Utilities and industrial operators inspect power lines, pipelines and plant far from the road, beyond the pilot's sight. They need a battery hexacopter that carries a stabilised inspection camera with daylight zoom, heat picture and distance reading, and that can carry other payloads on other days. It travels by van and is made ready without tools. It must not go together with a rotor in the wrong place.

The aircraft flies in light rain and senses obstacles ahead and at both front quarters. It must still land after losing one battery or one motor. A stop on the aircraft, and one by radio, must cut all rotors.

This is a premium product: endurance and safety come before price. The maker is a small aircraft-equipment firm with its own machining, sheet work, plastics and electronics benches. Outside suppliers cover moulding, casting, forging, printing, heat treatment, coatings, circuit boards and stock sections, including composite tube.

| Item | Target or limit |
|---|---|
| Volume | 40 a year |
| Take-off mass | 25 kg at most (operating category) |
| Payload | 5 kg, camera included |
| Payload mount | two 12 mm round rails, 144 mm apart, across the aircraft |
| Hover at full mass | 1 h |
| Supply and hover power | 44.4 V nominal; 2,450 W at most |
| Lift load | 110 N upward at any rotor |
| Ready to fly | within a 2.7 m circle, 0.85 m high |
| Packed | whatever is loaded, within 0.85 m on every side |
| Landing | 1.5 m/s sink at full mass |
| Camera | pan ±150°, tilt 20° up to straight down, 90°/s |
| Clear under camera | 150 mm |

## Design

**What 25 kg in the air asks for**

Each rotor hovers at 25 × 9.81 / 6 = 41 N. The 110 N lift load is 2.7 times that, so it sizes the arms and frame. The worst landing brings ½ × 25 × 1.5² = 28 J. One hour at 2,450 W takes 2.45 kWh, which means about 10 kg of cells. The batteries are therefore the heaviest load and must sit in the middle.

**Rotor size**

I choose 30-inch propellers (768 mm) on a regular hexagon of 825 mm radius. Neighbouring tips pass 57 mm apart and the swept circle is 2 × (825 + 384) = 2,418 mm. Ideal hover power is about 1,470 W, so 2,450 W asks for 60 % overall efficiency.

Hover power goes roughly with one over the diameter. 28-inch propellers would take about 2,640 W, over the limit. The 2.7 m circle has room for 34-inch ones, but they raise hover torque by about 12 %, to 1.7 N m, almost the whole motor rating.

**Direct-drive motors**

At 85 % efficiency each shaft takes 347 W. At an estimated 2,200 rpm that is 1.5 N m. A bought stator and magnet kit of 100 rpm/V gives 1.8 N m rated and 3 N m peak, so there is no gearing. The shaft runs in a 6901 and a 6801 bearing, and an end washer passes the thrust to the 6901. The motor is open for cooling air.

On one common screw circle, a propeller of either hand would screw onto any motor. So anticlockwise propellers have a 23 mm circle and clockwise ones 20 mm. A wrong one's holes miss the threads by 1.5 mm, where the screws have 0.1 mm of play.

With one motor out and its opposite idling, four rotors lift 61 N each and need 2.25 N m. That lies between rated and peak: enough to land if the windings stand the heat, not to fly on.

**Arms that come off whole**

Folding arms lose on size. Hinged down at the same joints, a corner arm's propeller would reach about 580 mm sideways from the middle, or 1.16 m across. Plug-in arms leave a body of 760 × 620 × 739 mm, and an arm with its propeller turned crosswise fits 768 × 580 mm.

A 28 mm pilot, 30 mm long, carries the bending. At the joint this is 110 N × 0.493 m = 54 N m, which gives 75 MPa at the pilot's seal groove in 6061-T6. An M48 nut, tightened by hand, only keeps the arm on. Power and signal contacts sit at the pilot's tip. Two keys enter 4 mm before the thread and 5.5 mm before the contacts. A single key, above on anticlockwise arms and below on the others, would stop a wrong arm only if it was held upright: upside down it would fit, with its rotor underneath. So the second key stands 90° from the first on anticlockwise arms and 120° on the others, and the wrong hand neither screws on nor connects at any turn.

**Two plates and six blocks**

A milled hub would have to surround the batteries. Instead each 35 mm carbon root tube is bonded through the two ribs of a 6061 block between two plates. The block turns 110 N × 0.69 m = 76 N m into 1.74 kN of push and pull in plates 43.5 mm apart. The thin hull then takes no load from the arms.

The hard case is a stopped corner motor in a 1.5 g pull, which twists the frame. I estimate 260 MPa at the corners of the battery opening. That leaves 6061-T6 almost nothing, so the 1.5 mm plates are 7075-T6. Phenolic webs stop the upper plate from buckling and must be bonded along their whole edges.

**Batteries above, payload below**

Slung under the hull, the 128 mm high packs would take the payload's place and lengthen the legs. They stand in the hull under a lift-off lid with two slam latches. Two 28 Ah packs in parallel, each with its own switch, answer the loss of one: the other must carry the 55 A hover, through its 90 A plug. Each switch has its own stop loop, through both the mushroom button and the radio stop.

**Shell and small parts at forty a year**

A laid-up hull would take a split mould and handwork round six sockets. Rotomoulding gives the closed PA6 shell with its sockets in one piece, 2 mm thick. The lid is formed from ASA sheet. The bay's floor, walls and deck are cut from phenolic laminate, most round metal parts are turned, and most small brackets are printed in PA12. Only hull and lid need moulds.

**Legs that give**

Rigid legs would leave the stop to the 7 mm that the foam gives before the foot joints strike the ground: 28 J / 0.007 m is 4 kN on average. Sprung hoops of 14 × 0.8 mm 42CrMo4 tube at 45 HRC sink about 34 mm at 580 N a foot and store ½ × 2,320 × 0.034 = 39 J. Each hoop rocks on two pins in milled pillars under the frame. The rear braces slide against an O-ring, so they damp the legs without stiffening them.

**One drive, used three times**

Geared servos bring backlash into the picture. Pan, roll and tilt share one direct drive of 0.1 N m rated. The moving camera, about 0.9 kg at some 60 mm, needs 0.05 N m to reach 90°/s in 0.1 s. An 87 g weight in the idle cheek balances roll; without it the motor would hold 0.087 × 9.81 × 0.046 = 0.04 N m all the time.

Leads run through 5 mm spindle bores. Pins stop each axis 3.8° beyond its range, so the leads cannot wind up. The camera hangs on four silicone dampers from the two rails.

**Wiring and the avionics bay**

Each arm has a 40 A fuse, a 14 AWG pair and a 60 A controller in its motor mount, against a 27 A peak. A standby supply from ahead of the switches keeps the flight controller alive after a stop. The bay under the hull holds the flight controller, computer and radios and makes 33 W. Fans pass an estimated 3.5 L/s, which warms by 8 K. Two forward-quarter sensors and one ahead look out from its walls.

**Building and servicing**

Power board and frame go in through the hatchway, then the root tubes are fed in from outside and bonded. Legs, bay, rails and camera follow from below, then arms, packs, lid and propellers. With packs and cradle out, the power board lifts through a window in the lower plate. The bay lowers on 120 mm service loops.

**Check against the brief**

- **Volume:** hull and lid alone need moulds; bench hours for 40 a year are still to be added up. Price is not costed.
- **Mass and payload:** missed for now. 21 kg with a 1.2 kg camera gives 24.8 kg at full payload, but cables, glue and paint may add 0.6 to 0.8 kg. I release 4.3 kg until the first aircraft is weighed. For 5 kg, each pack must lose (24.8 + 0.8 − 25) / 2 = 0.3 kg at the same 28 Ah, with dearer cells.
- **Payload rails:** met, 12 mm at 144 mm.
- **One hour:** missed in practice. 56 Ah / 55 A is 61 minutes to empty, or 49 with a fifth in reserve. An hour with that reserve takes 55 / 0.8 = 69 Ah, over 2 kg more cells and a higher lid: would the buyer rather have 49 minutes or less payload? The model below has neither these cells nor the lighter packs.
- **Supply and hover power:** 44.4 V met; 2,442 W to be tested.
- **110 N a rotor:** to be tested. The root tube sees 68 MPa where its 9 mm lead hole lies, perhaps three times that at the hole's edge.
- **Sizes:** met, 2,418 mm circle, 739 mm high; largest packed dimension 768 mm.
- **Landing:** to be tested. The 39 J assumes skids that slide; ground that grips makes the legs stiffer.
- **Camera:** ±170° and 30° up to straight down, met. 90°/s to be tested. Zoom, thermal camera and 1,200 m range finder are fitted. The legs show in some sideways views: can the buyer work with that?
- **Clear under camera:** met, 182 mm, or about 178 once the legs carry full mass.
- **Set-up without tools:** met by hand nuts, straps and latches with the payload left on. Changing it takes a key and a spanner for M3 screws and lock nuts, so the rail clamps must get hand screws and captive nuts.
- **Rotor in the wrong place:** met. Keys 90° or 270° apart never meet holes 120° or 240° apart, so a wrong arm fits at no turn. A wrong propeller's holes miss the threads by 1.5 mm.
- **Rain:** to be tested. The motors rely on varnish and bearing shields.
- **Obstacle sensing:** three 40 m sensors; coverage to be tested.
- **Beyond sight:** 2.4 GHz radio and 4G modem are fitted; their reach, and the radio stop's, must be measured.
- **Battery lost:** plug and switch suffice; cells and protection board must be ordered for 55 A, or 2 C. **Both stops:** the circuit is right, as either opens both loops. But the mushroom button is out of safe reach inside the turning rotors; one that works from outside their circle must be added. **Motor lost:** thrust suffices for a landing if the motors can hold 2.25 N m all the way down; heading can't be held, as the two rotors beside the dead one turn alike and the aircraft can be steered only one way without tipping. The flight controller must be set to let the heading go and land turning, which is to be tested before release.
- **Other weak spots:** a 2 mm rotomoulded wall is thin and must be proved on the first moulding. Webs held only at their tabs would raise the plate stress to an estimated 346 MPa.

design.py (build123d, millimetres) builds the pieces and their assembly, and ends with product, the parts list, where each made piece names the folder of its shop programs. Its other words: bodies: what moves as one, the first standing still; joins: how the copies of a body hold; joints: a tree, each at 0 in the pose drawn; after: joints that move first; holds_by: the pair that keeps a setting, or hand, or load; stops: copies that meet at the end of a range; springs: their two ends; cables: drawn only; order: each copy with the way it comes from, and how far; show: about six seconds of the product at work; comes_out: pulls right out; carries: the load of its use; yearly: how many are made in a year; spec: the ratings, loads, sizes and flows of such a product; drives: what moves each axis; tools: tool points with their payload; balances: it walks, flies, swims or balances. Part 1 of 5:

FILE: design.py
"""Inspection hexacopter with a three-axis ball camera. The nose points to -y."""
import functools
import math

from build123d import *


PITCH = {2.5: 0.45, 3: 0.5, 4: 0.7, 5: 0.8}
CLEAR = {2.2: 2.5, 2.5: 2.9, 3: 3.4, 4: 4.5, 5: 5.5}
TAPPING_PILOT = {2.2: 1.8, 2.9: 2.3}
GLUE, RETAINER = 0.1, 0.02  # play of a bonded seat, and of a bearing set in retaining compound
EDGE, BEARING_EDGE = 0.5, 0.25  # lead-in chamfers
LOW = (Align.CENTER, Align.CENTER, Align.MIN)
HIGH = (Align.CENTER, Align.CENTER, Align.MAX)
SIDES = (1, -1)

# Rotor layout: a regular hexagon; the corner arms run to the hull's corners
ARM_Z, ROTOR_R, CORNER_ANGLE = 582, 825, 65
ARM_ANGLES = (0, CORNER_ANGLE, 180 - CORNER_ANGLE, 180, 180 + CORNER_ANGLE, -CORNER_ANGLE)
BLADE_ANGLES = (84, 149, 30, 90, 152, 47)

# Hull and lid: level sections (z, half width, half length, fullness)
FULLNESS = 3.15
HULL_WALL, HULL_FLOOR, HULL_TOP, BILGE_R, BLEND_R = 2, 513, 634, 11, 10
HULL_ROWS = [(HULL_FLOOR, 192, 139), (530, 199, 147.5), (555, 203, 153), (ARM_Z, 204, 155), (608, 200.5, 153), (HULL_TOP, 195, 148)]
HATCHWAY = (189, 142)
SOCKET_START, SOCKET_TAPER, SOCKET_NECK, SOCKET_END = 150, 230, 278, 315
SOCKET_D, NECK_D = 63, 44
SOCKET_HOLE_D = 37  # the root tubes pass the hull with room for the moulding's scatter
GLAND_L, GLAND_GAP, GLAND_PLAY, GLAND_GROOVE_D = 5, 2, 0.2, 37.4  # a socket ends in a gland whose O-ring, squeezed a fifth, slides on the root tube
LEAD_WAY_D, HULL_WAY_X, ROOT_WAY_X = 9, 285.5, 281  # a post's lead and its plug slant through hull and root tube
HULL_DRAIN_D, HULL_DRAIN_GRIDS = 4, ((344, 60), (120, 216))  # in the floor, outside the bay's gasket
PANEL_Y, PANEL_Z, PANEL_LEAN, PANEL_SIZE, BUTTON_X, BUTTON_D, BUTTON_L = 149.7, 542, 12, (150, 40), 25, 16, 26  # a flat for the buttons astern
GASKET_T, GASKET_FITTED = 3, 2  # soft closed-cell foam, 20 kPa at this squeeze: 33 N under the lid's edge
SEAM_Z, LID_WALL = HULL_TOP + GASKET_FITTED, 1.4
LID_ROWS = [(SEAM_Z, 194.6, 147.7, FULLNESS), (665, 185, 137, 3.05), (695, 167, 118, 2.95), (715, 146, 98, 2.9),
            (728, 119, 76, 2.8), (735, 84, 52, 2.6), (738, 46, 28, 2.3), (739, 16, 10, 2)]
VENT_X, VENT_Z, VENT_D, VENT_HOLE_D, VENT_T = 143, 674, 29, 24, 1.5
MEMBRANE_D, MEMBRANE_T, VENT_SUNK = 20, 0.2, 0.3
LIP_HALF, LIP_PLAY, LIP_T, LIP_LEAD_IN, LIP_ZS = 168, 0.4, 1.2, 3, (624, 631, 637.2, 646)  # tip, full size, above the gasket, top
LATCH_Y, LATCH_Z, LATCH_W, LATCH_D, LATCH_LEAF, LATCH_DROP = -152.5, (HULL_TOP + SEAM_Z) / 2, 36, 6, 3.7, 7.5
BOLT_D, BOLT_PLAY, BOLT_XS, BOLT_STROKE, KEEPER_X, KEEPER_GAP = 3, 0.3, (-1, 15), 4, 11.8, 0.6
KNOB_X, KNOB_D, KNOB_T, KNOB_STEM_D, LATCH_SPRING, LATCH_SPRING_X = 4, 6, 2, 1.8, (2.9, 0.35, 18, 21), -16.5  # spring: outside, wire, coils, free
PEG_D, PEG_L, PEG_HOLE_D, PEG_XS, PEG_REACH, BASE_PEG_Z, KEEPER_PEG_Z = 2.5, 8, 2.6, (-13, 7), 9.6, 629.7, 640.2
GROMMET_Y, GROMMET_D, FEED_GROMMET_D, LEAD_GROMMET_D, TRAY_GROMMET_D = 76, 22, 28, 8, 12  # each passes the plugs of its leads

# Inner frame
FRAME_T, FRAME_CORNERS, FRAME_CORNER_R = 1.5, ((176, 45), (151, 107), (113, 130)), 20
ROOT_D, ROOT_WALL, ROOT_START = 35, 1, 108
CLOCK_D, CLOCK_L, ROOT_PIN_L, GLUE_WAY_D = 3, 4, 6, 4  # a cross pin in each round joint of an arm sets its rotor upright
BLOCK_X, BLOCK_L, BLOCK_W, BLOCK_H, BLOCK_WALL, BLOCK_CORNER, BLOCK_WINDOW_R, BLOCK_EYE_D = 135.5, 51, 40, 42, 1.5, 2, 6.2, 24
RIB_T, RIB_PITCH, RIB_THREAD = 6, 32, 7.5
WEB_Y, WEB_L, WEB_T, WEB_TABS, WEB_HOLES, WEB_HOLE_D = 116, 208, 2, (-78, 0, 78), 5, 24
LOWER_PLATE_Z, UPPER_PLATE_Z = ARM_Z - BLOCK_H / 2 - FRAME_T, ARM_Z + BLOCK_H / 2
WIRE_HOLE_X, FEED_HOLE, BOARD_WINDOW, PLATE_WINDOW = 97, (140, -42), (150, 170, 20), (31, 26, 6)
PACK, PACK_X, PACK_HANDLE, STRAP_W, STRAP_T, STRAP_PLAY = (86, 210, 128), 45.5, (70, 22, 24), 20, 1.5, 0.8
CRADLE, CRADLE_WALL, CRADLE_FLOOR, CRADLE_H, CRADLE_WING, CRADLE_FLARE, CRADLE_PLAY = (181, 216, 4), 1.2, 1.5, 47, 21, (4, 10), 0.2
MAT = (74, 190, 6)
CRADLE_Z = LOWER_PLATE_Z + FRAME_T
PACK_Z = CRADLE_Z + CRADLE_FLOOR + GASKET_FITTED
SWITCH, SWITCH_X, SWITCH_Y, SWITCH_SCREWS, SWITCH_EAR = (38, 64, 20), 135.5, -26, 76, 3
CLINCH_NUT = (4.2, 0.9, 6.3, 1.5)  # shank and body of an M3 self-clinching nut: across, high
FEED_Y, FEED_PITCH = -48, 11
BOARD, BOARD_T, BOARD_HOLES, BOARD_HOLE_D, STANDOFF_L = (96, 124), 1.6, (28, 112), 3.2, 10
BOARD_Z = HULL_FLOOR + HULL_WALL + STANDOFF_L
OUTLET_YS, VOLTS, HOVER_AMPS = (-22, 0, 22), 44.4, 55
HEADERS = {"throttles": (12, 34), "monitor": (-8, 34), "arming": (30, 35.5), "switch 1": (8, 44), "switch 2": (-8, 44),
           "stop 1": (30, 44), "remote 1": (40, 44), "stop 2": (30, 54), "remote 2": (40, 54),
           "converter 1": (-22, -35), "converter 2": (-31, -35), "converter 3": (-40, -35)}
STANDBY_INLETS = [(10, -34), (-4, -34)]
XT60_PINS, XT90_PINS, XT30_PINS = (7.2, 16.4, 2.7), (10.9, 24.65, 3.8), (5, 0, 2.7)  # Amass: pitch, back from the mouth, hole
XT60, XT90, PLUG_NOSE, PLUG_GRIP = (17, 16, 8.5), (21, 21.5, 10.5), 7, 10  # Amass XT60I and XT90: long, wide, high

# Arm coupling; z runs outward along the arm
COUPLING_THREAD, COUPLING_PITCH, STUB_FACE, STUB_SHANK = 48, 1.5, 10, 35
PILOT_D, PILOT_L, PILOT_PLAY, INSERT_D, INSERT_FLANGE, INSERT_GAP = 28, 30, 0.1, 22, 1.5, 0.5  # only the metal faces meet
INSERT_RIB, CONTACT_L, STUB_PIN_Z = (3, 11.9), 8, -31  # the keyway that clocks an insert: wide, out to
STUB_SEAT_L, STUB_BORE, STUB_CELLS = 4.5, 30.5, (5.5, 7.5, 37.4, 12)  # cells drilled in the flange: across, deep, pitch circle, places with the keys'
RING_GROOVE_D, RING_GROOVE_W, RING_GROOVE_Z, RING_CORD = 25.5, 2, -8, 1.5
BRAKE_GROOVE_D, BRAKE_GROOVE_Z = 40.5, 5  # an O-ring, squeezed a tenth under the nut's lip, keeps the nut from shaking loose
KEY_D, KEY_L, KEY_OUT, KEY_R, KEY_PLAYS = 4, 20, 13, 17.5, (0.1, 0.2)  # the keys enter 4 before the nut's thread and 5.5 before the contacts; the first sets the arm upright
KEY_TURNS = (90, 120)  # from the first key to the second, on anticlockwise and on clockwise arms
FLANGE_D, FLANGE_T, SLEEVE_D, SLEEVE_L = 45.5, 3, 43, 36
TUBE_D, TUBE_BORE, TUBE_LAP, TUBE_DRAIN_D, TUBE_DRAIN_OFF = 40, 38, 32, 3, 5  # a drain under the tube, so far off spigot and mount
SPIGOT_BORE, SPIGOT_WELL_D, SPIGOT_RECESS_D, SPIGOT_RECESS_ZS = 36, 29, 40, (9, 28)
NUT_D, NUT_NECK_D, NUT_L, NUT_BAND, NUT_THREAD_L, NUT_FLUTES, FLUTE_D, FLUTE_DEPTH = 52, 48, 19, 13.5, 9, 6, 8, 0.7
STUB_X = SOCKET_END + GLAND_L + GLAND_GAP
JOINT_X = STUB_X + STUB_FACE
STUB_SHANK_D, STUB_FLOOR = ROOT_D - 2 * ROOT_WALL - 2 * GLUE, STUB_FACE - PILOT_L - 2 * INSERT_FLANGE - INSERT_GAP

# Motor mount, about the rotor's axis
MOUNT_TOP, MOUNT_W, MOUNT_NOSE, MOUNT_BACK, MOUNT_NOSE_CUT, MOUNT_NOSE_R, MOUNT_DECK = 20, 50, 36, -35, 7, 4, 2
MOUNT_SLEEVE_D, MOUNT_BORE, MOUNT_MOUTH, MOUNT_STOP, MOUNT_SLANT = 43, TUBE_D + 0.1, -87, -45, 8
LUG_W, LUG_END, LUG_Z, LUG_BLEND, LUG_HEEL, LUG_SCREWS, LUG_SCREW_Z, LUG_SPOT_D = 11, -55, -31, 6.5, 3, (-80, -62), -26.5, 6
SLIT_W, SLIT_END, SLIT_Z, SLIT_RUN_OUT = 1.5, -58, -18.5, 20
MOUNT_RELIEFS = ((TUBE_BORE, 0, -42.5), (33, 2.5, -37))  # beyond the tube's end: across, above the axis, as far as x
MOUNT_WAY, MOUNT_WAY_Z, MOUNT_WAY_END = (28, 13), 8.5, -33  # the window to the arm tube passes both plugs; its sill keeps rain out of the tube
MOUNT_PIN_X, MOUNT_CENTRE_D = -50, 20
POCKET_WIDE, POCKET_LONG, POCKET_LONG_X, POCKET_R = (53, 47), (68, 33), 0.5, 4.2
PHASE_X, PHASE_SLOT, PHASE_D, LINING = -27.5, (21, 9.5), 2.8, 1  # the slot passes the motor's plug through its grommet
COVER_T, COVER_GRID, COVER_THREAD, COVER_DRAIN_D, COVER_DRAINS = 1, (60, 39), 6, 4, ((-31, -9), (-31, 9), (32, 0))  # the drains lie clear of the pad
ESC, ESC_X, PAD_T, PHASE_PLUG, SUPPLY_PLUG_Y, PHASE_PLUG_Y = (40, 38, 12), 5.5, 0.5, (17, 7), 9.5, -8.5  # both plugs go into its back

# Rotor motor, 36 slots and 42 poles; z from the top of the mount
MOTOR_D, CAN_Z, CAN_TOP, CAN_BORE = 87, 4, 23, 84.4
STATOR_D, STATOR_BORE, STATOR_Z, STATOR_T, SLOTS, POLES, AIR_GAP = 80, 58, 8, 8, 36, 42, 0.4
FOOT_D, FOOT_T, MOTOR_PCD, BOSS_D, BOSS_TOP, CARRIER_FLOOR, CARRIER_WALL = 46, 5, 36, 25.5, 20, 7.5, 1.5
BASE_WINDOW_RS, BASE_ARM_W, BASE_WINDOW_CORNER = (14.2, 27.2), 9, 3.2  # the windows open sideways under the stator, for air and rain
THRUST_BEARING, TOP_BEARING = (12, 24, 6, 15.8), (12, 21, 5, 14.9)  # 6901 and 6801: bore, outside, width, inner ring
SHAFT_D, SHAFT_BORE, SHAFT_HEAD_D, SHAFT_HEAD_T, SHAFT_PILOT_L, SHAFT_THREAD, SHAFT_SHORT = 12, 9, 14, 2, 4, 8, 0.2
SPACER_D, WASHER_T = 14.8, 1.5
CAP_Z, CAP_RIM, CAP_CROWN, HUB_D, HUB_TOP, SPOKES, SPOKE_W, WINDOW_RS, WINDOW_CORNER = 21, 24.5, 27, 32, 33, 6, 3.5, (17.5, 40.5), 3.2
CAP_POCKET_RS, CAP_POCKET_Z = (8.2, 14.6), 26
PROP_PCDS, PROP_HUB_D, PROP_HUB_T, PROP_PLATE_D, PROP_PLATE_T, PROP_DISH = (23, 20), 39, 13, 32, 3, (12, 1.8)  # a screw circle for each hand
# Blade sections: radius, leading edge (y, z), trailing edge (y, z), thickness
BLADE_ROWS = [(6, 17, 6.5, -17, 6.5, 12.4), (22, 16, 7.5, -16, 6, 12), (38, 16.5, 10, -19, 4, 10.5), (56, 19, 12.5, -27, 0.5, 9),
              (80, 22.5, 14.5, -37, -4, 8), (110, 25, 15, -43.5, -6.5, 7), (150, 24.5, 14, -44.5, -4.5, 6), (220, 21, 12.5, -38.5, 0.5, 4.6),
              (305, 14, 11.5, -31.5, 4.5, 3.4), (358, 8, 11, -27, 6.2, 2.6), (377, 4.5, 10.8, -25, 6.8, 2.2), (384, -1, 10.2, -23, 7.2, 1.6)]

# Antenna posts, clamped round the socket necks
MAST_X, MAST_CLAMP_D, MAST_CLAMP_L, MAST_D, MAST_WALL, MAST_H, MAST_GAP = 299, 50, 41, 28, 1.5, 75, 0.5
MAST_FOOT_D, MAST_BLEND = 31, 4
MAST_SCREWS, MAST_EAR = (26, 51), 5
HELIX_D, HELIX_H, HELIX_BAND = 27, 57, 13
DISH_D, DISH_Z, DISH_TOP, PUCK_D, PUCK_H, PUCK_SUNK = 62, 105, 117, 59, 9, 2
SMA_D, SMA_PITCH, SMA_L, SMA_HOLE_D, SMA_FLAT = 6.35, 0.706, 11, 6.5, 2.7  # SMA bulkhead, 1/4-36, with the flat for its D-shaped hole

# Undercarriage
FOAM_D, SKID_D, SKID_X, SKID_L = 33, 12, 310, 620
SKID_Z = FOAM_D / 2
END_FOAM_L, INNER_FOAM_L, INNER_FOAM_Y = 142, 42, 97
LEG_D, LEG_WALL, LEG_Y, LEG_FOOT, KNEE_Z, KNEE_R = 14, 0.8, 155, 25, 222, 90
HOOP_X, HOOP_Y, HOOP_Z, HOOP_R = 150, 117, 504.5, 45
TEE_D, TEE_BOTTOM, TEE_TOP, TEE_PIN_Z, TEE_PIN_D, LEG_PIN_HOLE_D = 18, 7, 44, 37, 3, 3.1
POST_X, POST_Y, POST_AF, POST_THREAD, STUD_L, STUD_IN, STUD_THREAD, CLAMP_GAP = 116, 105, 9, 11, 16, 7, 8, 0.5
# Each hoop rocks on two pins, each in the fork of a pillar; y and z from the pin's middle
PIVOT_D, PIVOT_L, PIVOT_PLAY, PIVOT_PRESS, FORK_GAP, FORK_RISE, FORK_YS, FORK_ZS = 6, 26, 0.1, 0.03, LEG_D + 0.3, 1.5, (-16, 11.5), (-15.5, -7.5)
PILLAR_T, PILLAR_WEB, PILLAR_SEAT, PILLAR_BRIDGE, PILLAR_LUG, PILLAR_R, PILLAR_WAY_D, PILLAR_PLAY = 12, 2.5, 4, 15, 11, 3.2, 6.2, 0.15
PILLAR_TOP = LOWER_PLATE_Z - HOOP_Z
BRACE_D, BRACE_Y, BRACE_LOW, BRACE_HIGH, EYE_T, EYE_D, EYE_NECK, EYE_SOCKET = 10, 168, (286, 92), (61, 476), 6, 14, 12, 18
COLLAR_Z, COLLAR_H, COLLAR_D, COLLAR_W, COLLAR_SCREWS, COLLAR_T, COLLAR_SEAT = 45, 48, 21, 29, (21, 36), 6, 3.5
SLIDER_FREE, SLIDER_LAP, SLIDER_PLAY, SLIDER_WALL, SLIDER_CORD, SLIDER_GROOVE = 18, 50, 0.4, 1.5, 2.5, (14, 3.3)
BRACKET_TAB, BRACKET_T, BRACKET_BAR, BRACKET_TIE, BRACKET_R = 16, 3, 14, 8, 4
BRACKET_Z = HOOP_Z + FORK_ZS[0] - BRACKET_T

# Avionics bay under the hull
TRAY_Z, TRAY_T, TRAY_X, TRAY_Y, BAY_Y, WALL_T = 450, 1.5, 156.5, 122, 98, 1.5
BAY_TOP, BAY_GASKET_LAP, DRAIN_D, DRAIN_GRID = HULL_FLOOR - GASKET_FITTED, 1.5, 2.5, (304, 156)
POST_L = HOOP_Z + FORK_ZS[0] - TRAY_Z - TRAY_T
TAB_W, WALL_TABS, FLOOR_TABS, FLOOR_TAB_L, TAB_PLAY = 20, (-120, -40, 40, 120), (-100, 0, 100), 7, 0.2
HANGER_T, HANGER_SHOULDER, HANGER_LOBE = 2, 465, 13
CORNER_BLOCK, WALL_SCREW_Z, SIDE_SCREW_Z = (12, 12, 16), 463, 457
FILTER_X, FILTER_Z, FILTER_D, FILTER_T = 91, 484, 42, 2
FAN, FAN_T, FAN_PITCH, FAN_WAY_D, FAN_FRAME_T = 40, 10, 32, 36, 7  # a 40 mm fan with its standard holes
LIDAR, LIDAR_Z, LIDAR_SCREWS, LIDAR_EAR = (54, 30, 20), 476, 64, 2.5
CORNER_LIDAR, CORNER_LIDAR_ANGLE, WEDGE_H, WEDGE_WALL, WEDGE_SCREWS = (191, -51, 482), 45, 24, 2, (-60, -32)
LEAD_HOLE_D, WEDGE_HOLE_Y, WHIP_HOLE, PAYLOAD_HOLE, ALTIMETER_HOLE = 7, -46, (10, 501), (-122, -88), (-149, 0)
DECK, DECK_T, DECK_WINDOW, DECK_SLOT = (284, 160), 1.5, (62, 62, 8), (40, 22)
DECK_SLOTS, DECK_LONG_SLOTS = [(0, -56), (0, 65)], [(0, 0), (-40, 42), (40, 42)]
DECK_POSTS = [(x, y) for x in (-136, 136) for y in (-74, 74)] + [(-36, 0), (36, 0)]
DECK_Z = TRAY_Z + TRAY_T + STANDOFF_L
DECK_TOP = DECK_Z + DECK_T
AUTOPILOT, ISOLATOR_D, ISOLATOR_H, ISOLATOR_GRID = (44, 64, 22), 8, 10, (32, 52)
COMPUTER, RADIO, MODEM, RECEIVER, CONVERTER = (88, 78, 28), (64, 40, 16), (70, 40, 16), (60, 28, 14), (24, 50, 14)
COMPUTER_AT, RADIO_AT, MODEM_AT, RECEIVER_AT, CONVERTER_ATS = (-88, -26), (-90, 46), (92, 46), (0, 65), [(x, -32) for x in (58, 88, 118)]
REMOTE_STOP, REMOTE_STOP_AT, UNIT_INSET, ALTIMETER = (50, 22, 14), (88, 9), 6, (42, 16, 16)

# Payload rails and whip antennas
RAIL_D, RAIL_Y, RAIL_Z, RAIL_L, END_BAR_H, END_BAR_T = 12, 72, 403, 545, 22, 3
WHIP_Y, WHIP_BASE, WHIP_L, WHIP_LEAN, WHIP_D, WHIP_TIP_D, SMA_NUT_T = -38, 39, 260, 14, 13, 7, 2
RAIL_CLAMP_W, RAIL_CLAMP_T, RAIL_CLAMP_H, RAIL_CLAMP_PITCH, RAIL_CLAMP_X, BOX_CLAMP_X = 28, 8, 8.5, 19, 32, 125
PAYLOAD_PLATE, PAYLOAD_T, PAYLOAD_WAY_D, PAYLOAD_SLOT, PAYLOAD_SLOT_YS = (76, 174), 2, 48, (42, 24), (60, -60)
PAYLOAD_Z = RAIL_Z - RAIL_CLAMP_H - PAYLOAD_T
BOX, BOX_AT, BOX_WALL, BOX_LID_T, BAND_X, BAND_W, BAND_T = (143, 65, 20), (69.5, -88.5), 2, 2, 0, 12, 0.6
BOX_Z = RAIL_Z + RAIL_CLAMP_H
RED_PLUG, RED_PLUG_AT = (42, 12, 20), (-66, -93, 415)

# Gimbal, about the ball's centre
BALL_Y, BALL_Z, BALL_R, BALL_WALL, BALL_HALF, CHEEK_GAP, LOOK_UP = -17, 244, 61.5, 2, 40, 1, 20
FACETS = ((16, 47), (-18, 50.6))  # lean, distance from the centre
BULKHEAD, HATCH_Y, HATCH_SCREW_Z = 30, 27, 49
ZOOM_Z, ZOOM_WINDOW_D, ZOOM_SEAT, ZOOM_BARREL_D, ZOOM_BLOCK = 21, 44, 34.5, 30, (32, 32, 54)
THERMAL_AT, THERMAL_D, FINDER_AT, FINDER, FINDER_SEAT = (-19.5, -21), 25, (12, -21), (32, 21), 32
YOKE_R, YOKE_CLEAR_R, YOKE_HALF, YOKE_H, YOKE_BAND, YOKE_SKIN, YOKE_BACK, YOKE_FRONT = 74, 63, 44, 110, 44, 2.5, 70, 42
TAIL_T, TAIL_H, TAIL_END, TAIL_SCREW_Y, TAIL_SCREW_Z = 5, 30, 60, 53, 8
PAN_Z, PAN_BACK, PAN_ARM_T, PAN_ARM_W, TILT_X = 83.5, 22, 9.5, 24, 21  # the pan axis passes within 3.5 of the centre of mass of all that it turns
PAN_Y = BALL_Y + PAN_BACK
ARM_WAY, ARM_WAY_RUN_OUT, ARM_COVER_T, ARM_BLEND, WAY_W = (10, 6.5), 12.5, 1.5, 4.2, 7  # cable ways
ROLL_WEIGHT, TILT_WEIGHT, TILT_WEIGHT_REACH, TILT_WEIGHT_DIP = (14.2, 44, 8), (6.2, 28, 8), 48, 27  # bore, outside, length: they balance roll and tilt
RING_D, RING_T, RING_HOLE_D, RING_WINDOW, DAMPER_D, DAMPER_GRID = 106, 2, 28, (26, 45), 15, 60
PAN_CAP_D, PAN_CAP_H, PAN_CAP_ROOF, PAN_CAP_EDGE, PAN_CAP_LIP, PAN_CAP_WAY_Y = 31, 9, 2, 1.5, (1.2, 1.8), -2  # lip: thick, long
BALL_VENT_D = 9  # a membrane shuts each of the driver's ways into the ball
# One direct drive serves pan, roll and tilt; z from the face of its drum
DRIVE_D, DRIVE_L, DRUM_L, DRUM_FLOOR, DRUM_BORE, DRUM_PCD, DRIVE_PCD = 44, 31, 20, 4, 40, 26, 38
DRIVE_BEARING, DRIVE_SPACER = (8, 16, 5, 10.6), 3  # 688
DRIVE_BOSS_D, DRIVE_STATOR_D, DRIVE_STATOR_Z, DRIVE_STATOR_T, DRIVE_THREAD = 19, 35.4, 8, 7, 7
SPINDLE_D, SPINDLE_BORE, SPINDLE_HEAD_D, SPINDLE_HEAD_T, SPINDLE_L, SPINDLE_PITCH = 8, 5, 12, 1.5, 29, 0.75
DRIVE_NUT_Z, ENCODER_Z, ENCODER_D, DRIVE_LEAD_R, DRIVE_LEAD_D, DRIVE_GRIP = 23, 27, 32, 12.2, 3, 4.5
# End stops: a pin across each drum's rim meets pins in its base, just beyond the controller's range
GIMBAL_RANGES = [(-170, 170), (-40, 40), (LOOK_UP - 30, LOOK_UP + 90)]  # pan, roll, and tilt from 30 above level to straight down
STOP_D, STOP_R, STOP_L, STOP_BEYOND, DRUM_PIN_L, DRUM_PIN_Z, DRUM_PIN_ANGLE = 2, 18.7, 8, 10, 4, 17.5, 110
TILT_BASE_TURN, TILT_DRUM_TURN = 45, 90
RING_Z = BALL_Z + PAN_Z + DRIVE_L
DAMPER_H = PAYLOAD_Z - RING_Z - RING_T


def chamfered(points):
    """A closed outline in which each point with a third number becomes a chamfer of that size."""
    out = []
    for k, (r, z, *size) in enumerate(points):
        for other in (points[k - 1], points[(k + 1) % len(points)]) if size else ():
            share = size[0] / math.dist((r, z), other[:2])
            out.append((r + (other[0] - r) * share, z + (other[1] - z) * share))
        out += [] if size else [(r, z)]
    return out


def half_section(points):
    """The sketch of a round piece, from (radius, z) points."""
    with BuildSketch(Plane.XZ) as section:
        with BuildLine():
            Polyline(chamfered(points), close=True)
        make_face()
    return section.sketch


def ring_points(bore, outside, z0, z1, edge=0.2):
    return [(bore / 2, z0, edge), (outside / 2, z0, edge), (outside / 2, z1, edge), (bore / 2, z1, edge)]


def circle_points(diameter, count=4, start=45):
    return [(diameter / 2 * math.cos(a := math.radians(start + 360 * k / count)), diameter / 2 * math.sin(a)) for k in range(count)]


def grid_points(width, length):
    return [(x * width / 2, y * length / 2) for y in SIDES for x in SIDES]


def drill_depth(d, thread):
    return thread + round(3 * PITCH[d] + 0.4)


def bore(d, depth):
    """A hole down from each current location."""
    Cylinder(d / 2, depth, align=HIGH, mode=Mode.SUBTRACT)


def tapped(d, thread):
    """A blind tapped hole down from each current location."""
    bore(d, thread)
    bore(d - PITCH[d], drill_depth(d, thread))


def facing(point, way, across=None):
    return Plane(origin=point, z_dir=way, x_dir=across).location


def oval(a, b, fullness=FULLNESS):
    """The hull's plan: a rounded oblong of half sizes a and b."""
    turns = [(math.sin(k * math.pi / 16), math.cos(k * math.pi / 16)) for k in range(32)]
    points = [Vector(a * s, b * c) * (abs(s) ** fullness + abs(c) ** fullness) ** (-1 / fullness) for s, c in turns]
    return Face(Wire([Edge.make_spline(points[:1] + points[:0:-1], periodic=True, parameters=list(range(33)))]))


FLIP = Rot(180, 0, 0)
OUTWARD = Plane.YZ.location
ARMS = [Pos(x, y, ARM_Z) * Rot(0, 0, angle) * Pos(-ROTOR_R, 0, 0) for (x, y), angle in zip(circle_points(2 * ROTOR_R, 6, 0), ARM_ANGLES)]
MOUNTS = [arm * Pos(ROTOR_R, 0, 0) for arm in ARMS]
MOTORS = [mount * Pos(0, 0, MOUNT_TOP) for mount in MOUNTS]
ROTORS = [Pos(motor.position) * Rot(0, 0, angle) for motor, angle in zip(MOTORS, BLADE_ANGLES)]
MASTS = [ARMS[k] * Pos(MAST_X, 0, 0) for k in (0, 3, 1)]
RIB_SCREWS = [tuple((arm * Pos(BLOCK_X + x, y, 0)).position)[:2] for arm in ARMS for x, y in grid_points(BLOCK_L - RIB_T, RIB_PITCH)]
PILLAR_SCREWS = [(x - POST_X, y - HOOP_Y) for x, y in (RIB_SCREWS[4], RIB_SCREWS[7])]  # a pillar shares two screws of a corner block: over its fork, and in its lug
PIVOTS = [Pos(x, y, HOOP_Z) * Rot(0, 0, 180 * (y < 0)) for x, y in grid_points(2 * POST_X, 2 * HOOP_Y)]
PILLAR_HANDS = (1, -1, -1, 1)
PILLAR_SCREW_POINTS = [tuple((pivot * Pos(hand * x, y)).position)[:2] for pivot, hand in zip(PIVOTS, PILLAR_HANDS) for x, y in PILLAR_SCREWS]
LOWER_RIB_SCREWS = [p for p in RIB_SCREWS if all(math.dist(p, q) > 1 for q in PILLAR_SCREW_POINTS)]
COVER_SCREWS = grid_points(*COVER_GRID)
WIRE_HOLES = [tuple((arm * Pos(WIRE_HOLE_X, 0, 0)).position)[:2] for arm in ARMS]
FEED_HOLES = [(s * FEED_HOLE[0], s * FEED_HOLE[1]) for s in SIDES]
ROOT_PIN_X = BLOCK_X - (BLOCK_L - RIB_T) / 2
GLUE_WAYS = [tuple((arm * Pos(x, 0, 0)).position)[:2] for arm in ARMS for x in (ROOT_PIN_X, 2 * BLOCK_X - ROOT_PIN_X)]
# First key and inserts lie above on the anticlockwise arms and below on the others. The second key's angle differs too, so an arm
# of the wrong hand stops on the keys at any turn, with neither thread nor contacts engaged
KEYED_ARMS = [arm * Rot(180 * (k % 2), 0, 0) for k, arm in enumerate(ARMS)]
KEYS = [[circle_points(2 * KEY_R, 1, 90 + turn)[0] for turn in (0, second)] for second in KEY_TURNS]
PROP_SCREWS = [circle_points(PROP_PCDS[0]), circle_points(PROP_PCDS[1], start=0)]
POSTS = grid_points(2 * POST_X, 2 * POST_Y)
HALF_TURNS = [Rot(0, 0, 0), Rot(0, 0, 180)]
PANEL = Pos(0, PANEL_Y, PANEL_Z) * Rot(-90 - PANEL_LEAN, 0, 0)
BUTTONS = [PANEL * Pos(s * BUTTON_X, 0, 0) for s in SIDES]


# ---------------------------------------------------------------- hull and lid

@functools.cache
def hull_body(wall=0):
    """The hull's skin with its six sockets; with a wall, the room inside it."""
    rows = [(z, a - wall, b - wall) for z, a, b in HULL_ROWS]
    rows[0] = (HULL_FLOOR + wall, rows[0][1] + 0.35 * wall, rows[0][2] + 0.45 * wall)
    rows[-1] = (HULL_TOP - wall, rows[-1][1] + 0.2 * wall, rows[-1][2] + 0.2 * wall)
    root, neck, end = wall - SOCKET_D / 2, wall - NECK_D / 2, SOCKET_END - wall
    corner = [(end, neck + wall / 3), (end - wall / 3, neck)] if wall else [(end, neck)]  # the melt gathers in the corner
    with BuildPart() as socket:
        with BuildSketch():
            with BuildLine():
                Polyline((SOCKET_TAPER, root), (SOCKET_START, root), (SOCKET_START, 0), (end, 0), *corner, (SOCKET_NECK, neck))
                Spline((SOCKET_TAPER, root), (SOCKET_NECK, neck), tangents=((1, 0), (1, 0)), tangent_scalars=(0.6, 0.6))
            make_face()
        revolve(axis=Axis.X)
    with BuildPart() as body:
        loft([Pos(0, 0, z) * oval(a, b) for z, a, b in rows])
        fillet(body.faces().sort_by(Axis.Z)[0].edges(), BILGE_R - wall)
        add([arm * socket.part for arm in ARMS])
        side = max(body.faces().filter_by(GeomType.BSPLINE), key=lambda face: face.area)
        fillet([e for e in side.edges() if e.bounding_box().min.Z > ARM_Z - SOCKET_D and e.bounding_box().max.Z < ARM_Z + 0.55 * SOCKET_D], BLEND_R + wall)
        with Locations(PANEL * Pos(0, 0, -wall)):
            Box(*PANEL_SIZE, 10, align=LOW, mode=Mode.SUBTRACT)
    return body.part


HULL_FLOOR_HOLES = ([(p, CLEAR[3]) for p in grid_points(*BOARD_HOLES)] + [((0, s * GROMMET_Y), GROMMET_D) for s in SIDES]
                    + [(p, HULL_DRAIN_D) for grid in HULL_DRAIN_GRIDS for p in grid_points(*grid)])
HULL_WAYS = [mast * Pos(HULL_WAY_X - MAST_X, 0, NECK_D / 2) for mast in MASTS]
PILLAR_HOLE, PILLAR_RELIEF_R, PILLAR_RELIEF_IN = (PILLAR_T + 2 * PILLAR_PLAY, FORK_YS[1] - FORK_YS[0] + 2 * PILLAR_PLAY), 1.5, 1
PILLAR_HOLES = grid_points(2 * POST_X, 2 * HOOP_Y + sum(FORK_YS))


def pillar_holes():
    """The four pillars pass the floor, bedded in sealant; each corner is relieved for the cutter."""
    with BuildSketch() as holes:
        with Locations(PILLAR_HOLES):
            Rectangle(*PILLAR_HOLE)
            with Locations(grid_points(*[size - 2 * PILLAR_RELIEF_IN for size in PILLAR_HOLE])):
                Circle(PILLAR_RELIEF_R)
    return holes.sketch


def peg_holes(z):
    """The holes for the pegs of both latches, from their bolts' plane inward."""
    return [turn * facing((x, LATCH_Y, z), (0, -1, 0)) for turn in HALF_TURNS for x in PEG_XS]


def make_hull():
    with BuildPart() as hull:
        add(hull_body())
        add(hull_body(HULL_WALL), mode=Mode.SUBTRACT)
        extrude(Pos(0, 0, HULL_TOP + 1) * oval(*HATCHWAY), amount=HULL_WALL + 2, dir=(0, 0, -1), mode=Mode.SUBTRACT)
        with Locations([arm * Pos(SOCKET_END + 1, 0, 0) * OUTWARD for arm in ARMS]):
            bore(SOCKET_HOLE_D, HULL_WALL + 2)
        with Locations([button * Pos(0, 0, 1) for button in BUTTONS]):
            bore(BUTTON_D + 2 * GLUE, HULL_WALL + 2)
        with Locations(peg_holes(BASE_PEG_Z)):
            bore(PEG_HOLE_D, PEG_REACH + 1)
        with Locations([place * Pos(0, 0, 1) for place in HULL_WAYS]):
            bore(LEAD_WAY_D, HULL_WALL + 2)
        extrude(Pos(0, 0, HULL_FLOOR - 1) * pillar_holes(), amount=BILGE_R + 1, dir=(0, 0, 1), mode=Mode.SUBTRACT)
        for point, d in HULL_FLOOR_HOLES:
            with Locations((*point, HULL_FLOOR + HULL_WALL + 1)):
                bore(d, HULL_WALL + 2)
    return hull.part


@functools.cache
def lid_body(wall=0, skirt=0):
    """The lid's skin; with a wall, the room inside it. A skirt carries it on below the seam."""
    rows = []
    for k, (z, a, b, fullness) in enumerate(LID_ROWS):
        below, above = LID_ROWS[max(k - 1, 0)], LID_ROWS[min(k + 1, len(LID_ROWS) - 1)]
        lean = math.atan2((below[1] + below[2] - above[1] - above[2]) / 2, above[0] - below[0])
        rows.append((z - wall * math.sin(lean), a - wall * math.cos(lean), b - wall * math.cos(lean), fullness))
    with BuildPart() as body:
        loft([Pos(0, 0, z) * oval(a, b, fullness) for z, a, b, fullness in rows])
        if skirt:
            z, a, b, fullness = rows[0]
            loft([Pos(0, 0, z - skirt) * oval(a + skirt / 5, b + skirt / 5, fullness), Pos(0, 0, z) * oval(a, b, fullness)])
    return body.part


@functools.cache
def vent_places():
    """Where the two vents sit on the lid's front corners, square to its skin."""
    point, way = min(lid_body().find_intersection_points(Axis((VENT_X, 0, VENT_Z), (0, -1, 0))), key=lambda hit: hit[0].Y)
    return [facing((s * point.X, point.Y, point.Z), (s * way.X, way.Y, way.Z)) for s in SIDES]


def make_lid():
    with BuildPart() as lid:
        add(lid_body())
        add(lid_body(LID_WALL), mode=Mode.SUBTRACT)
        with Locations([place * Pos(0, 0, 2) for place in vent_places()]):
            bore(VENT_HOLE_D, 10)
        with Locations(peg_holes(KEEPER_PEG_Z)):
            bore(PEG_HOLE_D, PEG_REACH + 2)
    return lid.part


def make_lid_lip():
    """Bonded inside the lid, ahead and astern, a pair stiffens its rim and steers it into the hatchway."""
    tip, full, shoulder, top = LIP_ZS

    def skirt(inset, z):
        rows = ((tip, LIP_LEAD_IN), (full, 0), (z, 0))
        return [Pos(0, 0, level) * oval(*[half - LIP_PLAY - inset - lead for half in HATCHWAY]) for level, lead in rows]

    with BuildPart() as hollow:
        add(lid_body(LID_WALL + GLUE + LIP_T))
        split(bisect_by=Plane.XY.offset(shoulder + LIP_T))
    with BuildPart() as lip:
        add(lid_body(LID_WALL + GLUE))
        with Locations((0, 0, shoulder)):
            Box(4 * LIP_HALF, 4 * LIP_HALF, top - shoulder, align=LOW, mode=Mode.INTERSECT)
        loft(skirt(0, shoulder + 1), ruled=True)
        loft(skirt(LIP_T, top), ruled=True, mode=Mode.SUBTRACT)
        add(hollow.part, mode=Mode.SUBTRACT)
        with Locations(peg_holes(KEEPER_PEG_Z)):
            bore(PEG_HOLE_D, PEG_REACH + GLUE)
        Box(2 * LIP_HALF, 2 * LIP_HALF, 2 * top, align=(Align.CENTER, Align.MAX, Align.MIN), mode=Mode.INTERSECT)
    return lip.part


def make_lid_vent():
    seat, skirt, mesh, mesh_pitch = VENT_HOLE_D / 2 - GLUE, -4.5, 1.6, 2.8
    with BuildPart() as vent:
        revolve(half_section([(0, VENT_T - VENT_SUNK), (VENT_D / 2, VENT_T - VENT_SUNK, EDGE), (VENT_D / 2, -VENT_SUNK), (seat, -VENT_SUNK), (seat, skirt, EDGE),
                              (seat - 1.5, skirt), (seat - 1.5, -VENT_SUNK), (0, -VENT_SUNK)]), Axis.Z)
        for near, far, depth in ((0, 2.9, 2 * VENT_T), (2.9, 4.6, VENT_T / 2)):  # beyond the membrane the mesh is blind
            with Locations([(x * mesh_pitch, y * mesh_pitch, VENT_T - VENT_SUNK) for x in range(-4, 5) for y in range(-4, 5) if near <= math.hypot(x, y) < far]):
                bore(mesh, depth)
    return vent.part


def make_lid_gasket():
    with BuildPart() as gasket:
        with BuildSketch():
            add(oval(*LID_ROWS[0][1:3]))
            add(oval(*HATCHWAY), mode=Mode.SUBTRACT)
        extrude(amount=GASKET_T)
    return gasket.part


GLAND = [((ROOT_D + GLAND_PLAY) / 2, 0, 0.3), (NECK_D / 2, 0), (NECK_D / 2, GLAND_L, 0.3), ((ROOT_D + GLAND_PLAY) / 2, GLAND_L, 0.3)]
GLAND_GROOVE_Z = (GLAND_L - RING_GROOVE_W) / 2


def make_seal_gland():
    """Centred by the root tube and bonded on the socket's end wherever that lies, so neither scatter nor cold changes the ring's squeeze."""
    with BuildPart() as gland:
        revolve(half_section(GLAND), Axis.Z)
        with Locations((0, 0, GLAND_GROOVE_Z + RING_GROOVE_W)):
            bore(GLAND_GROOVE_D, RING_GROOVE_W)
    return gland.part


def latch_leaf(x1, z0, z1, skin, peg_z):
    """The plate of half a lid latch: shaped to the skin that it is bonded to, with two steel pegs that take the pull."""
    with BuildPart() as leaf:
        with Locations((-LATCH_W / 2, LATCH_Y, z0)):
            Box(LATCH_W / 2 + x1, PEG_REACH, z1 - z0, align=Align.MIN)
        add(skin, mode=Mode.SUBTRACT)
        with Locations([place * Pos(0, 0, PEG_L - PEG_REACH) for place in peg_holes(peg_z)[:2]]):
            bore(PEG_HOLE_D, PEG_L)
    return leaf.part


def make_latch_base():
    """The barrel of a slam latch; the knob's slot ends the bolt's stroke both ways."""
    mouth = KEEPER_X - KEEPER_GAP
    with BuildPart() as base:
        add(latch_leaf(mouth, LATCH_Z - LATCH_DROP, HULL_TOP - 0.3, Pos(0, -GLUE, 0) * hull_body(), BASE_PEG_Z))
        with Locations(Pos(mouth, LATCH_Y, LATCH_Z) * OUTWARD):
            Cylinder(LATCH_D / 2, mouth + LATCH_W / 2, align=HIGH)
            bore(BOLT_D + BOLT_PLAY, mouth - LATCH_SPRING_X)
        with BuildSketch(Plane.XZ.offset(-LATCH_Y)):
            with Locations((KNOB_X - BOLT_STROKE / 2, LATCH_Z)):
                Rectangle(BOLT_STROKE + KNOB_STEM_D, KNOB_STEM_D + BOLT_PLAY)
        extrude(amount=LATCH_D, mode=Mode.SUBTRACT)
    return base.part


BOLT = [(0, BOLT_XS[0]), (BOLT_D / 2, BOLT_XS[0], 0.2), (BOLT_D / 2, BOLT_XS[1], EDGE), (0, BOLT_XS[1])]
BOLT_HOLE = facing((-BOLT_D / 2, 0, KNOB_X), (-1, 0, 0))
KNOB_Z = LATCH_D / 2 + BOLT_PLAY
KNOB = [(0, -1.2), (KNOB_STEM_D / 2 - RETAINER, -1.2, 0.2), (KNOB_STEM_D / 2 - RETAINER, KNOB_Z), (KNOB_D / 2, KNOB_Z), (KNOB_D / 2, KNOB_Z + KNOB_T, EDGE), (0, KNOB_Z + KNOB_T)]


def make_latch_bolt():
    with BuildPart() as bolt:
        revolve(half_section(BOLT), Axis.Z)
        with Locations(BOLT_HOLE):
            bore(KNOB_STEM_D, BOLT_D)
    return bolt.part


def make_latch_knob():
    return make_round(KNOB)


def make_latch_spring():
    return make_tube(*LATCH_SPRING[:2], BOLT_XS[0] - LATCH_SPRING_X)


def make_latch_keeper():
    """Its tongue has a ramp that pushes the bolt back as the lid comes down."""
    above, half = LATCH_D / 2 + BOLT_PLAY, LATCH_W / 2
    with BuildPart() as keeper:
        add(latch_leaf(half, LATCH_Z + above, LATCH_Z + above + LATCH_LEAF, lid_body(-GLUE), KEEPER_PEG_Z))
        with BuildSketch(Plane.XZ.offset(LATCH_D / 2 - LATCH_Y)):
            with Locations((0, LATCH_Z)):
                Polygon((KEEPER_X, -LATCH_D / 2), (BOLT_XS[1] + EDGE, -LATCH_DROP), (half, -LATCH_DROP), (half, above + LATCH_LEAF), (KEEPER_X, above + LATCH_LEAF), align=None)
        extrude(amount=BOLT_PLAY - LATCH_D)
        with Locations(Pos(half, LATCH_Y, LATCH_Z + BOLT_PLAY / 2) * OUTWARD):
            bore(BOLT_D + BOLT_PLAY, half - KEEPER_X)
    return keeper.part


def make_grommet(hole=GROMMET_D, wall=HULL_WALL):
    r = hole / 2
    with BuildPart() as grommet:
        revolve(half_section([(r - 1.5, -1.2), (r + 1.2, -1.2, 0.6), (r + 1.2, 0), (r, 0), (r, wall), (r + 1.2, wall),
                              (r + 1.2, wall + 1.2, 0.6), (r - 1.5, wall + 1.2)]), Axis.Z)
    return grommet.part


# ---------------------------------------------------------------- inner frame and supply

def frame_outline():
    """What both frame plates share: rim, rib screws, holes for the pack feeds, and slots for the webs."""
    side = [(x, -y) for x, y in FRAME_CORNERS[::-1]] + list(FRAME_CORNERS)
    with BuildSketch() as plan:
        Polygon(*side, *[(-x, -y) for x, y in side], align=None)
        fillet(plan.vertices(), FRAME_CORNER_R)
        with Locations(RIB_SCREWS):
            Circle(CLEAR[3] / 2, mode=Mode.SUBTRACT)
        with Locations(FEED_HOLES):
            Circle(FEED_GROMMET_D / 2, mode=Mode.SUBTRACT)
        with Locations([(x, s * WEB_Y) for x in WEB_TABS for s in SIDES]):
            Rectangle(TAB_W + 2 * TAB_PLAY, WEB_T + 2 * TAB_PLAY, mode=Mode.SUBTRACT)
    return plan.sketch


def strap_slots():
    with BuildSketch() as slots:
        with Locations(grid_points(2 * PACK_X, PACK[1] + STRAP_T)):
            Rectangle(STRAP_W + STRAP_PLAY, STRAP_T + STRAP_PLAY)
    return slots.sketch


def cradle_plan(beyond=0):
    """The pocket of both packs, or an outline so far beyond it."""
    with BuildSketch() as plan:
        RectangleRounded(CRADLE[0] + 2 * beyond, CRADLE[1] + 2 * beyond, CRADLE[2] + beyond)
    return plan.sketch


def plate_windows(arms):
    """The openings between the ribs of the root blocks."""
    with BuildSketch() as windows:
        with Locations([Pos(0, 0, -ARM_Z) * arm * Pos(BLOCK_X, 0, 0) for arm in arms]):
            RectangleRounded(*PLATE_WINDOW)
    return windows.sketch


def make_lower_plate():
    with BuildPart() as plate:
        with BuildSketch():
            add(frame_outline())
            add(plate_windows(ARMS), mode=Mode.SUBTRACT)
            for points, d in ((WIRE_HOLES, GROMMET_D), ([(x, -y) for x, y in FEED_HOLES], FEED_GROMMET_D)):
                with Locations(points):
                    Circle(d / 2, mode=Mode.SUBTRACT)
            RectangleRounded(*BOARD_WINDOW, mode=Mode.SUBTRACT)  # with the cradle out, the power board is reached and lifts out here
            add(strap_slots(), mode=Mode.SUBTRACT)
        extrude(amount=FRAME_T)
    return plate.part


def make_upper_plate():
    """It ties the root blocks together round the cradle's opening, and carries the pack switches."""
    with BuildPart() as plate:
        with BuildSketch():
            add(frame_outline())
            add(cradle_plan(CRADLE_WALL + CRADLE_PLAY), mode=Mode.SUBTRACT)
            add(plate_windows(ARMS[1:3] + ARMS[4:]), mode=Mode.SUBTRACT)
            with Locations(GLUE_WAYS):
                Circle(GLUE_WAY_D / 2, mode=Mode.SUBTRACT)
            with Locations([(s * SWITCH_X, s * SWITCH_Y + end * SWITCH_SCREWS / 2) for s in SIDES for end in SIDES]):
                Circle(CLINCH_NUT[0] / 2, mode=Mode.SUBTRACT)
        extrude(amount=FRAME_T)
    return plate.part

def make_pack_cradle():
    """Lies loose in the frame, over the board's window: a floor, a keel between the packs, and two ends with flared corners."""
    flare, rim = CRADLE_FLARE[0], CRADLE_H + CRADLE_FLARE[1]
    with BuildPart() as cradle:
        for wall, floor, mode in ((CRADLE_WALL, 0, Mode.ADD), (0, CRADLE_FLOOR, Mode.SUBTRACT)):
            extrude(Pos(0, 0, floor) * cradle_plan(wall), amount=CRADLE_H - floor, mode=mode)
            loft([Pos(0, 0, CRADLE_H) * cradle_plan(wall), Pos(0, 0, rim) * cradle_plan(wall + flare)], mode=mode)
        with Locations([(s * CRADLE[0] / 2, 0, 0) for s in SIDES]):
            Box(14, CRADLE[1] - 2 * CRADLE_WING, rim, align=LOW, mode=Mode.SUBTRACT)
        with BuildSketch(Plane.XZ):
            with Locations([(s * PACK_X, CRADLE_H / 2 - 1) for s in SIDES]):
                RectangleRounded(56, 28, 8)
        extrude(amount=CRADLE[1], both=True, mode=Mode.SUBTRACT)
        with BuildSketch(Plane.YZ):
            with Locations((0, CRADLE_H / 2)):
                Rectangle(CRADLE[1] + CRADLE_WALL, CRADLE_H)
                with GridLocations(40, 1, 5, 1):
                    Circle(13, mode=Mode.SUBTRACT)
        extrude(amount=CRADLE_WALL / 2, both=True)
        with BuildSketch():
            add(strap_slots())
            with Locations([(s * PACK_X, 0) for s in SIDES]):
                with GridLocations(34, 38, 2, 5):
                    Circle(12)
        extrude(amount=CRADLE_FLOOR, mode=Mode.SUBTRACT)
    return cradle.part


def make_pack_mat():
    return make_block((*MAT[:2], GASKET_T), MAT[2])


def make_frame_web():
    """Stands between the plates, ahead of the packs and behind them, and keeps the upper plate from buckling."""
    with BuildPart() as web:
        with BuildSketch():
            Rectangle(WEB_L, BLOCK_H)
            with Locations([(x, 0) for x in WEB_TABS]):
                Rectangle(TAB_W, BLOCK_H + 2 * FRAME_T)
            with GridLocations(WEB_L / WEB_HOLES, 1, WEB_HOLES, 1):
                Circle(WEB_HOLE_D / 2, mode=Mode.SUBTRACT)
        extrude(amount=WEB_T)
    return web.part


BLOCK_HOLES = [facing((x, y, s * BLOCK_H / 2), (0, 0, s)) for x, y in grid_points(BLOCK_L - RIB_T, RIB_PITCH) for s in SIDES]
BLOCK_GLUE_WAYS = [Pos(s * (BLOCK_X - ROOT_PIN_X), 0, BLOCK_H / 2) for s in SIDES]


def block_plan():
    """A root block from above: two ribs, joined by thin side walls."""
    with BuildSketch() as plan:
        RectangleRounded(BLOCK_L, BLOCK_W, BLOCK_CORNER)
        RectangleRounded(BLOCK_L - 2 * RIB_T, BLOCK_W - 2 * BLOCK_WALL, BLOCK_WINDOW_R, mode=Mode.SUBTRACT)
    return plan.sketch


def make_root_block():
    """Turns an arm's bending into push and pull along the two frame plates. Epoxy is injected at the top of each rib."""
    with BuildPart() as block:
        extrude(block_plan(), amount=BLOCK_H / 2, both=True)
        with Locations(Pos(BLOCK_L / 2, 0, 0) * OUTWARD):
            bore(ROOT_D + 2 * GLUE, BLOCK_L)
            Cone(ROOT_D / 2 + GLUE, ROOT_D / 2 + GLUE + EDGE, EDGE, align=HIGH, mode=Mode.SUBTRACT)
        Cylinder(BLOCK_EYE_D / 2, BLOCK_W, rotation=(90, 0, 0), mode=Mode.SUBTRACT)
        with Locations(BLOCK_GLUE_WAYS):
            bore(CLOCK_D + GLUE, BLOCK_H / 2)
        with Locations(BLOCK_HOLES):
            tapped(3, RIB_THREAD)
    return block.part


def make_tube(outside, wall, length):
    with BuildPart() as tube:
        with BuildSketch():
            Circle(outside / 2)
            Circle(outside / 2 - wall, mode=Mode.SUBTRACT)
        extrude(amount=length)
    return tube.part


def make_drilled_tube(outside, wall, length, holes):
    """A tube with holes (side, z, diameter) through one wall."""
    with BuildPart() as tube:
        add(make_tube(outside, wall, length))
        for side, z, d in holes:
            with Locations(facing(Vector(side) * outside / 2 + Vector(0, 0, z), side)):
                bore(d, outside / 2)
    return tube.part


def make_root_tube():
    """On top: two holes for clocking pins, and the way in for a post's lead."""
    holes = ((ROOT_PIN_X, CLOCK_D + GLUE), (STUB_X + STUB_PIN_Z, CLOCK_D + GLUE), (ROOT_WAY_X, LEAD_WAY_D))
    return make_drilled_tube(ROOT_D, ROOT_WALL, STUB_X - ROOT_START, [((0, 1, 0), x - ROOT_START, d) for x, d in holes])


LUG_YS = (round(PILLAR_SCREWS[1][1] - PILLAR_LUG / 2), round(PILLAR_SCREWS[1][1] + PILLAR_LUG / 2))
LUG_X = round(PILLAR_SCREWS[1][0] + PILLAR_LUG / 2)
PIVOT_HOLE, STUD_HOLE = facing((0, FORK_YS[1], 0), (0, 1, 0)), Pos(0, POST_Y - HOOP_Y, FORK_ZS[0]) * FLIP


def pillar_side(gusset=True):
    """A pillar seen along the hoop: the fork, the stem, and the gusset that runs in to the lug."""
    (inner, outer), (boss, tip), ear = FORK_YS, FORK_ZS, FORK_GAP / 2
    under = PILLAR_TOP - PILLAR_SEAT
    web = [(LUG_YS[0], PILLAR_TOP), (LUG_YS[0], under), (LUG_YS[1], under), (inner, PILLAR_BRIDGE)] if gusset else [(inner, PILLAR_TOP)]
    with BuildSketch() as side:
        Polygon((inner, boss), (-ear, boss), (-ear, FORK_RISE), (ear, FORK_RISE), (ear, tip), (outer, tip), (outer, PILLAR_TOP), *web, align=None)
        with Locations((0, FORK_RISE)):
            Circle(ear, mode=Mode.SUBTRACT)
        if gusset:
            fillet([v for v in side.vertices() if (v.X, v.Y) in web[2:]], 2 * PILLAR_R)
    return side.sketch


def pillar_pocket():
    with BuildSketch() as pocket:
        with Locations((sum(FORK_YS) / 2, PILLAR_BRIDGE)):
            RectangleRounded(FORK_YS[1] - FORK_YS[0] - 2 * PILLAR_WEB, PILLAR_TOP - PILLAR_SEAT - PILLAR_BRIDGE, PILLAR_R, align=(Align.CENTER, Align.MIN))
    return pocket.sketch


def make_pillar(hand=1):
    """Hangs from a corner block. The pin lets the hoop spring; stem and gusset take the 52 N m of a landing that drags a quarter of its load."""
    web = PILLAR_T / 2 - PILLAR_WEB
    with BuildPart() as pillar:
        extrude(Plane.YZ * pillar_side(gusset=False), amount=PILLAR_T / 2, both=True)
        extrude(Plane.YZ.offset(web) * pillar_side(), amount=PILLAR_WEB, dir=(1, 0, 0))
        extrude(Plane.YZ.offset(web) * pillar_pocket(), amount=PILLAR_T, dir=(-1, 0, 0), mode=Mode.SUBTRACT)
        with Locations((web, LUG_YS[0], PILLAR_TOP)):
            Box(LUG_X - web, LUG_YS[1] - LUG_YS[0], PILLAR_SEAT, align=(Align.MIN, Align.MIN, Align.MAX))
        with Locations([(*p, PILLAR_TOP) for p in PILLAR_SCREWS]):
            bore(CLEAR[3], PILLAR_SEAT)
        with Locations((*PILLAR_SCREWS[0], PILLAR_BRIDGE)):
            bore(PILLAR_WAY_D, PILLAR_BRIDGE)  # the screw's way in
        with Locations(PIVOT_HOLE):
            bore(PIVOT_D - PIVOT_PRESS, FORK_YS[1] - FORK_YS[0])
        with Locations(STUD_HOLE):
            tapped(4, STUD_THREAD)
        if hand < 0:
            mirror(about=Plane.YZ, mode=Mode.REPLACE)
    return pillar.part


def make_mirrored_pillar():
    return make_pillar(-1)


def make_battery_pack():
    with BuildPart() as pack:
        Box(*PACK, align=LOW)
        fillet(pack.edges().filter_by(Axis.Z), 6)
        fillet(pack.faces().sort_by(Axis.Z)[-1].edges(), 3)
        with BuildSketch(Plane.XZ):  # carrying handle
            with Locations((0, PACK[2])):
                RectangleRounded(PACK_HANDLE[0], 2 * PACK_HANDLE[2], 9)
                RectangleRounded(PACK_HANDLE[0] - 6, 2 * PACK_HANDLE[2] - 6, 6, mode=Mode.SUBTRACT)
        extrude(amount=PACK_HANDLE[1] / 2, both=True)
    return pack.part


def make_battery_strap():
    under = PACK_Z - LOWER_PLATE_Z
    with BuildPart() as strap:
        with BuildSketch(Plane.YZ):
            with Locations((0, (PACK[2] - under) / 2)):
                Rectangle(PACK[1] + 2 * STRAP_T, PACK[2] + under + 2 * STRAP_T)
                Rectangle(PACK[1], PACK[2] + under, mode=Mode.SUBTRACT)
        extrude(amount=STRAP_W / 2, both=True)
    return strap.part


def unit_screws(size):
    """The two M3 holes under a boxed unit, on its longer axis."""
    reach = max(size[:2]) / 2 - UNIT_INSET
    return [(s * reach, 0) if size[0] > size[1] else (0, s * reach) for s in SIDES]


def make_unit(size, screws=None, fins=0):
    """A boxed electronic unit with tapped holes underneath, and cooling fins on top."""
    with BuildPart() as unit:
        with BuildSketch():
            RectangleRounded(*size[:2], 3)
        extrude(amount=size[2])
        chamfer(unit.faces().sort_by(Axis.Z)[-1].edges(), 1)
        with Locations([Pos(*p) * FLIP for p in screws or unit_screws(size)]):
            bore(3, 6.5)
        if fins:
            with Locations((0, 0, size[2])):
                with GridLocations(5, 1, fins, 1):
                    Box(2.5, size[1], size[2] / 3, align=HIGH, mode=Mode.SUBTRACT)
    return unit.part


SWITCH_INLET, SWITCH_EARS = (0, 10, SWITCH[2]), [(0, s * SWITCH_SCREWS / 2) for s in SIDES]


def make_pack_switch():
    with BuildPart() as switch:
        add(make_block(SWITCH, 3))
        chamfer(switch.faces().sort_by(Axis.Z)[-1].edges(), 1)
        with BuildSketch():
            SlotCenterToCenter(SWITCH_SCREWS, 9, rotation=90)
            with Locations(SWITCH_EARS):
                Circle(CLEAR[3] / 2, mode=Mode.SUBTRACT)
        extrude(amount=SWITCH_EAR)
        with Locations(SWITCH_INLET):
            Box(XT90[2] - 2, XT90[1] - 2, PLUG_NOSE, align=HIGH, mode=Mode.SUBTRACT)
    return switch.part


def make_clinch_nut():
    shank, sunk, body, high = CLINCH_NUT
    return make_round([(1.5, -sunk), (shank / 2, -sunk), (shank / 2, 0), (body / 2, 0), (body / 2, high), (1.5, high)])


def make_xt_socket(size):
    """A right-angle board socket; its mouth is at z = 0."""
    with BuildPart() as socket:
        Box(size[1], size[2], size[0], align=HIGH)
        Box(size[1] - 2, size[2] - 2, PLUG_NOSE, align=HIGH, mode=Mode.SUBTRACT)
    return socket.part


def make_xt_plug(size):
    with BuildPart() as plug:
        Box(size[1] - 2, size[2] - 2, PLUG_NOSE, align=HIGH)
        chamfer(plug.edges().filter_by(Axis.Z).group_by(Axis.X)[-1], 1.8)  # polarising corners, on the minus side
        Box(size[1], size[2] - 0.4, PLUG_GRIP, align=LOW)
    return plug.part


def make_power_board():
    with BuildPart() as board:
        with BuildSketch():
            Rectangle(*BOARD)
            with Locations(grid_points(*BOARD_HOLES)):
                Circle(BOARD_HOLE_D / 2, mode=Mode.SUBTRACT)
            for (pitch, back, d), ys in ((XT60_PINS, OUTLET_YS), (XT90_PINS, [FEED_Y])):
                with Locations([(s * (BOARD[0] / 2 - back), s * y + pole * pitch / 2) for s in SIDES for y in ys for pole in SIDES]):
                    Circle(d / 2, mode=Mode.SUBTRACT)
            with Locations([(s * (BOARD[0] / 2 - XT60_PINS[1] + 3.65), y) for s in SIDES for y in OUTLET_YS]):
                SlotOverall(2, 1, rotation=90, mode=Mode.SUBTRACT)  # the signal pins
            with Locations(STANDBY_INLETS):
                with GridLocations(XT30_PINS[0], 1, 2, 1):
                    Circle(XT30_PINS[2] / 2, mode=Mode.SUBTRACT)
        extrude(amount=BOARD_T)
    return board.part


# ---------------------------------------------------------------- arms

STUB = [(STUB_BORE / 2, -STUB_SHANK), (STUB_SHANK_D / 2, -STUB_SHANK, EDGE), (STUB_SHANK_D / 2, 0), (NECK_D / 2, 0), (NECK_D / 2, 1),
        (COUPLING_THREAD / 2, 1, 1), (COUPLING_THREAD / 2, STUB_FACE, 1), (PILOT_D / 2, STUB_FACE, 1), (PILOT_D / 2, STUB_FLOOR), (INSERT_D / 2, STUB_FLOOR, EDGE),
        (INSERT_D / 2, STUB_FLOOR - STUB_SEAT_L), (STUB_BORE / 2, STUB_FLOOR - STUB_SEAT_L)]


def insert_rib(z0, z1, play=0):
    """The keyway of a connector insert; with play, the rib that lies in it."""
    with BuildPart() as rib:
        with Locations((0, 0, z0)):
            Box(INSERT_RIB[1] - play, INSERT_RIB[0] - play, z1 - z0, align=(Align.MIN, Align.CENTER, Align.MIN))
    return rib.part


KEY_SEAT_DEPTH = KEY_L - KEY_OUT + 0.6
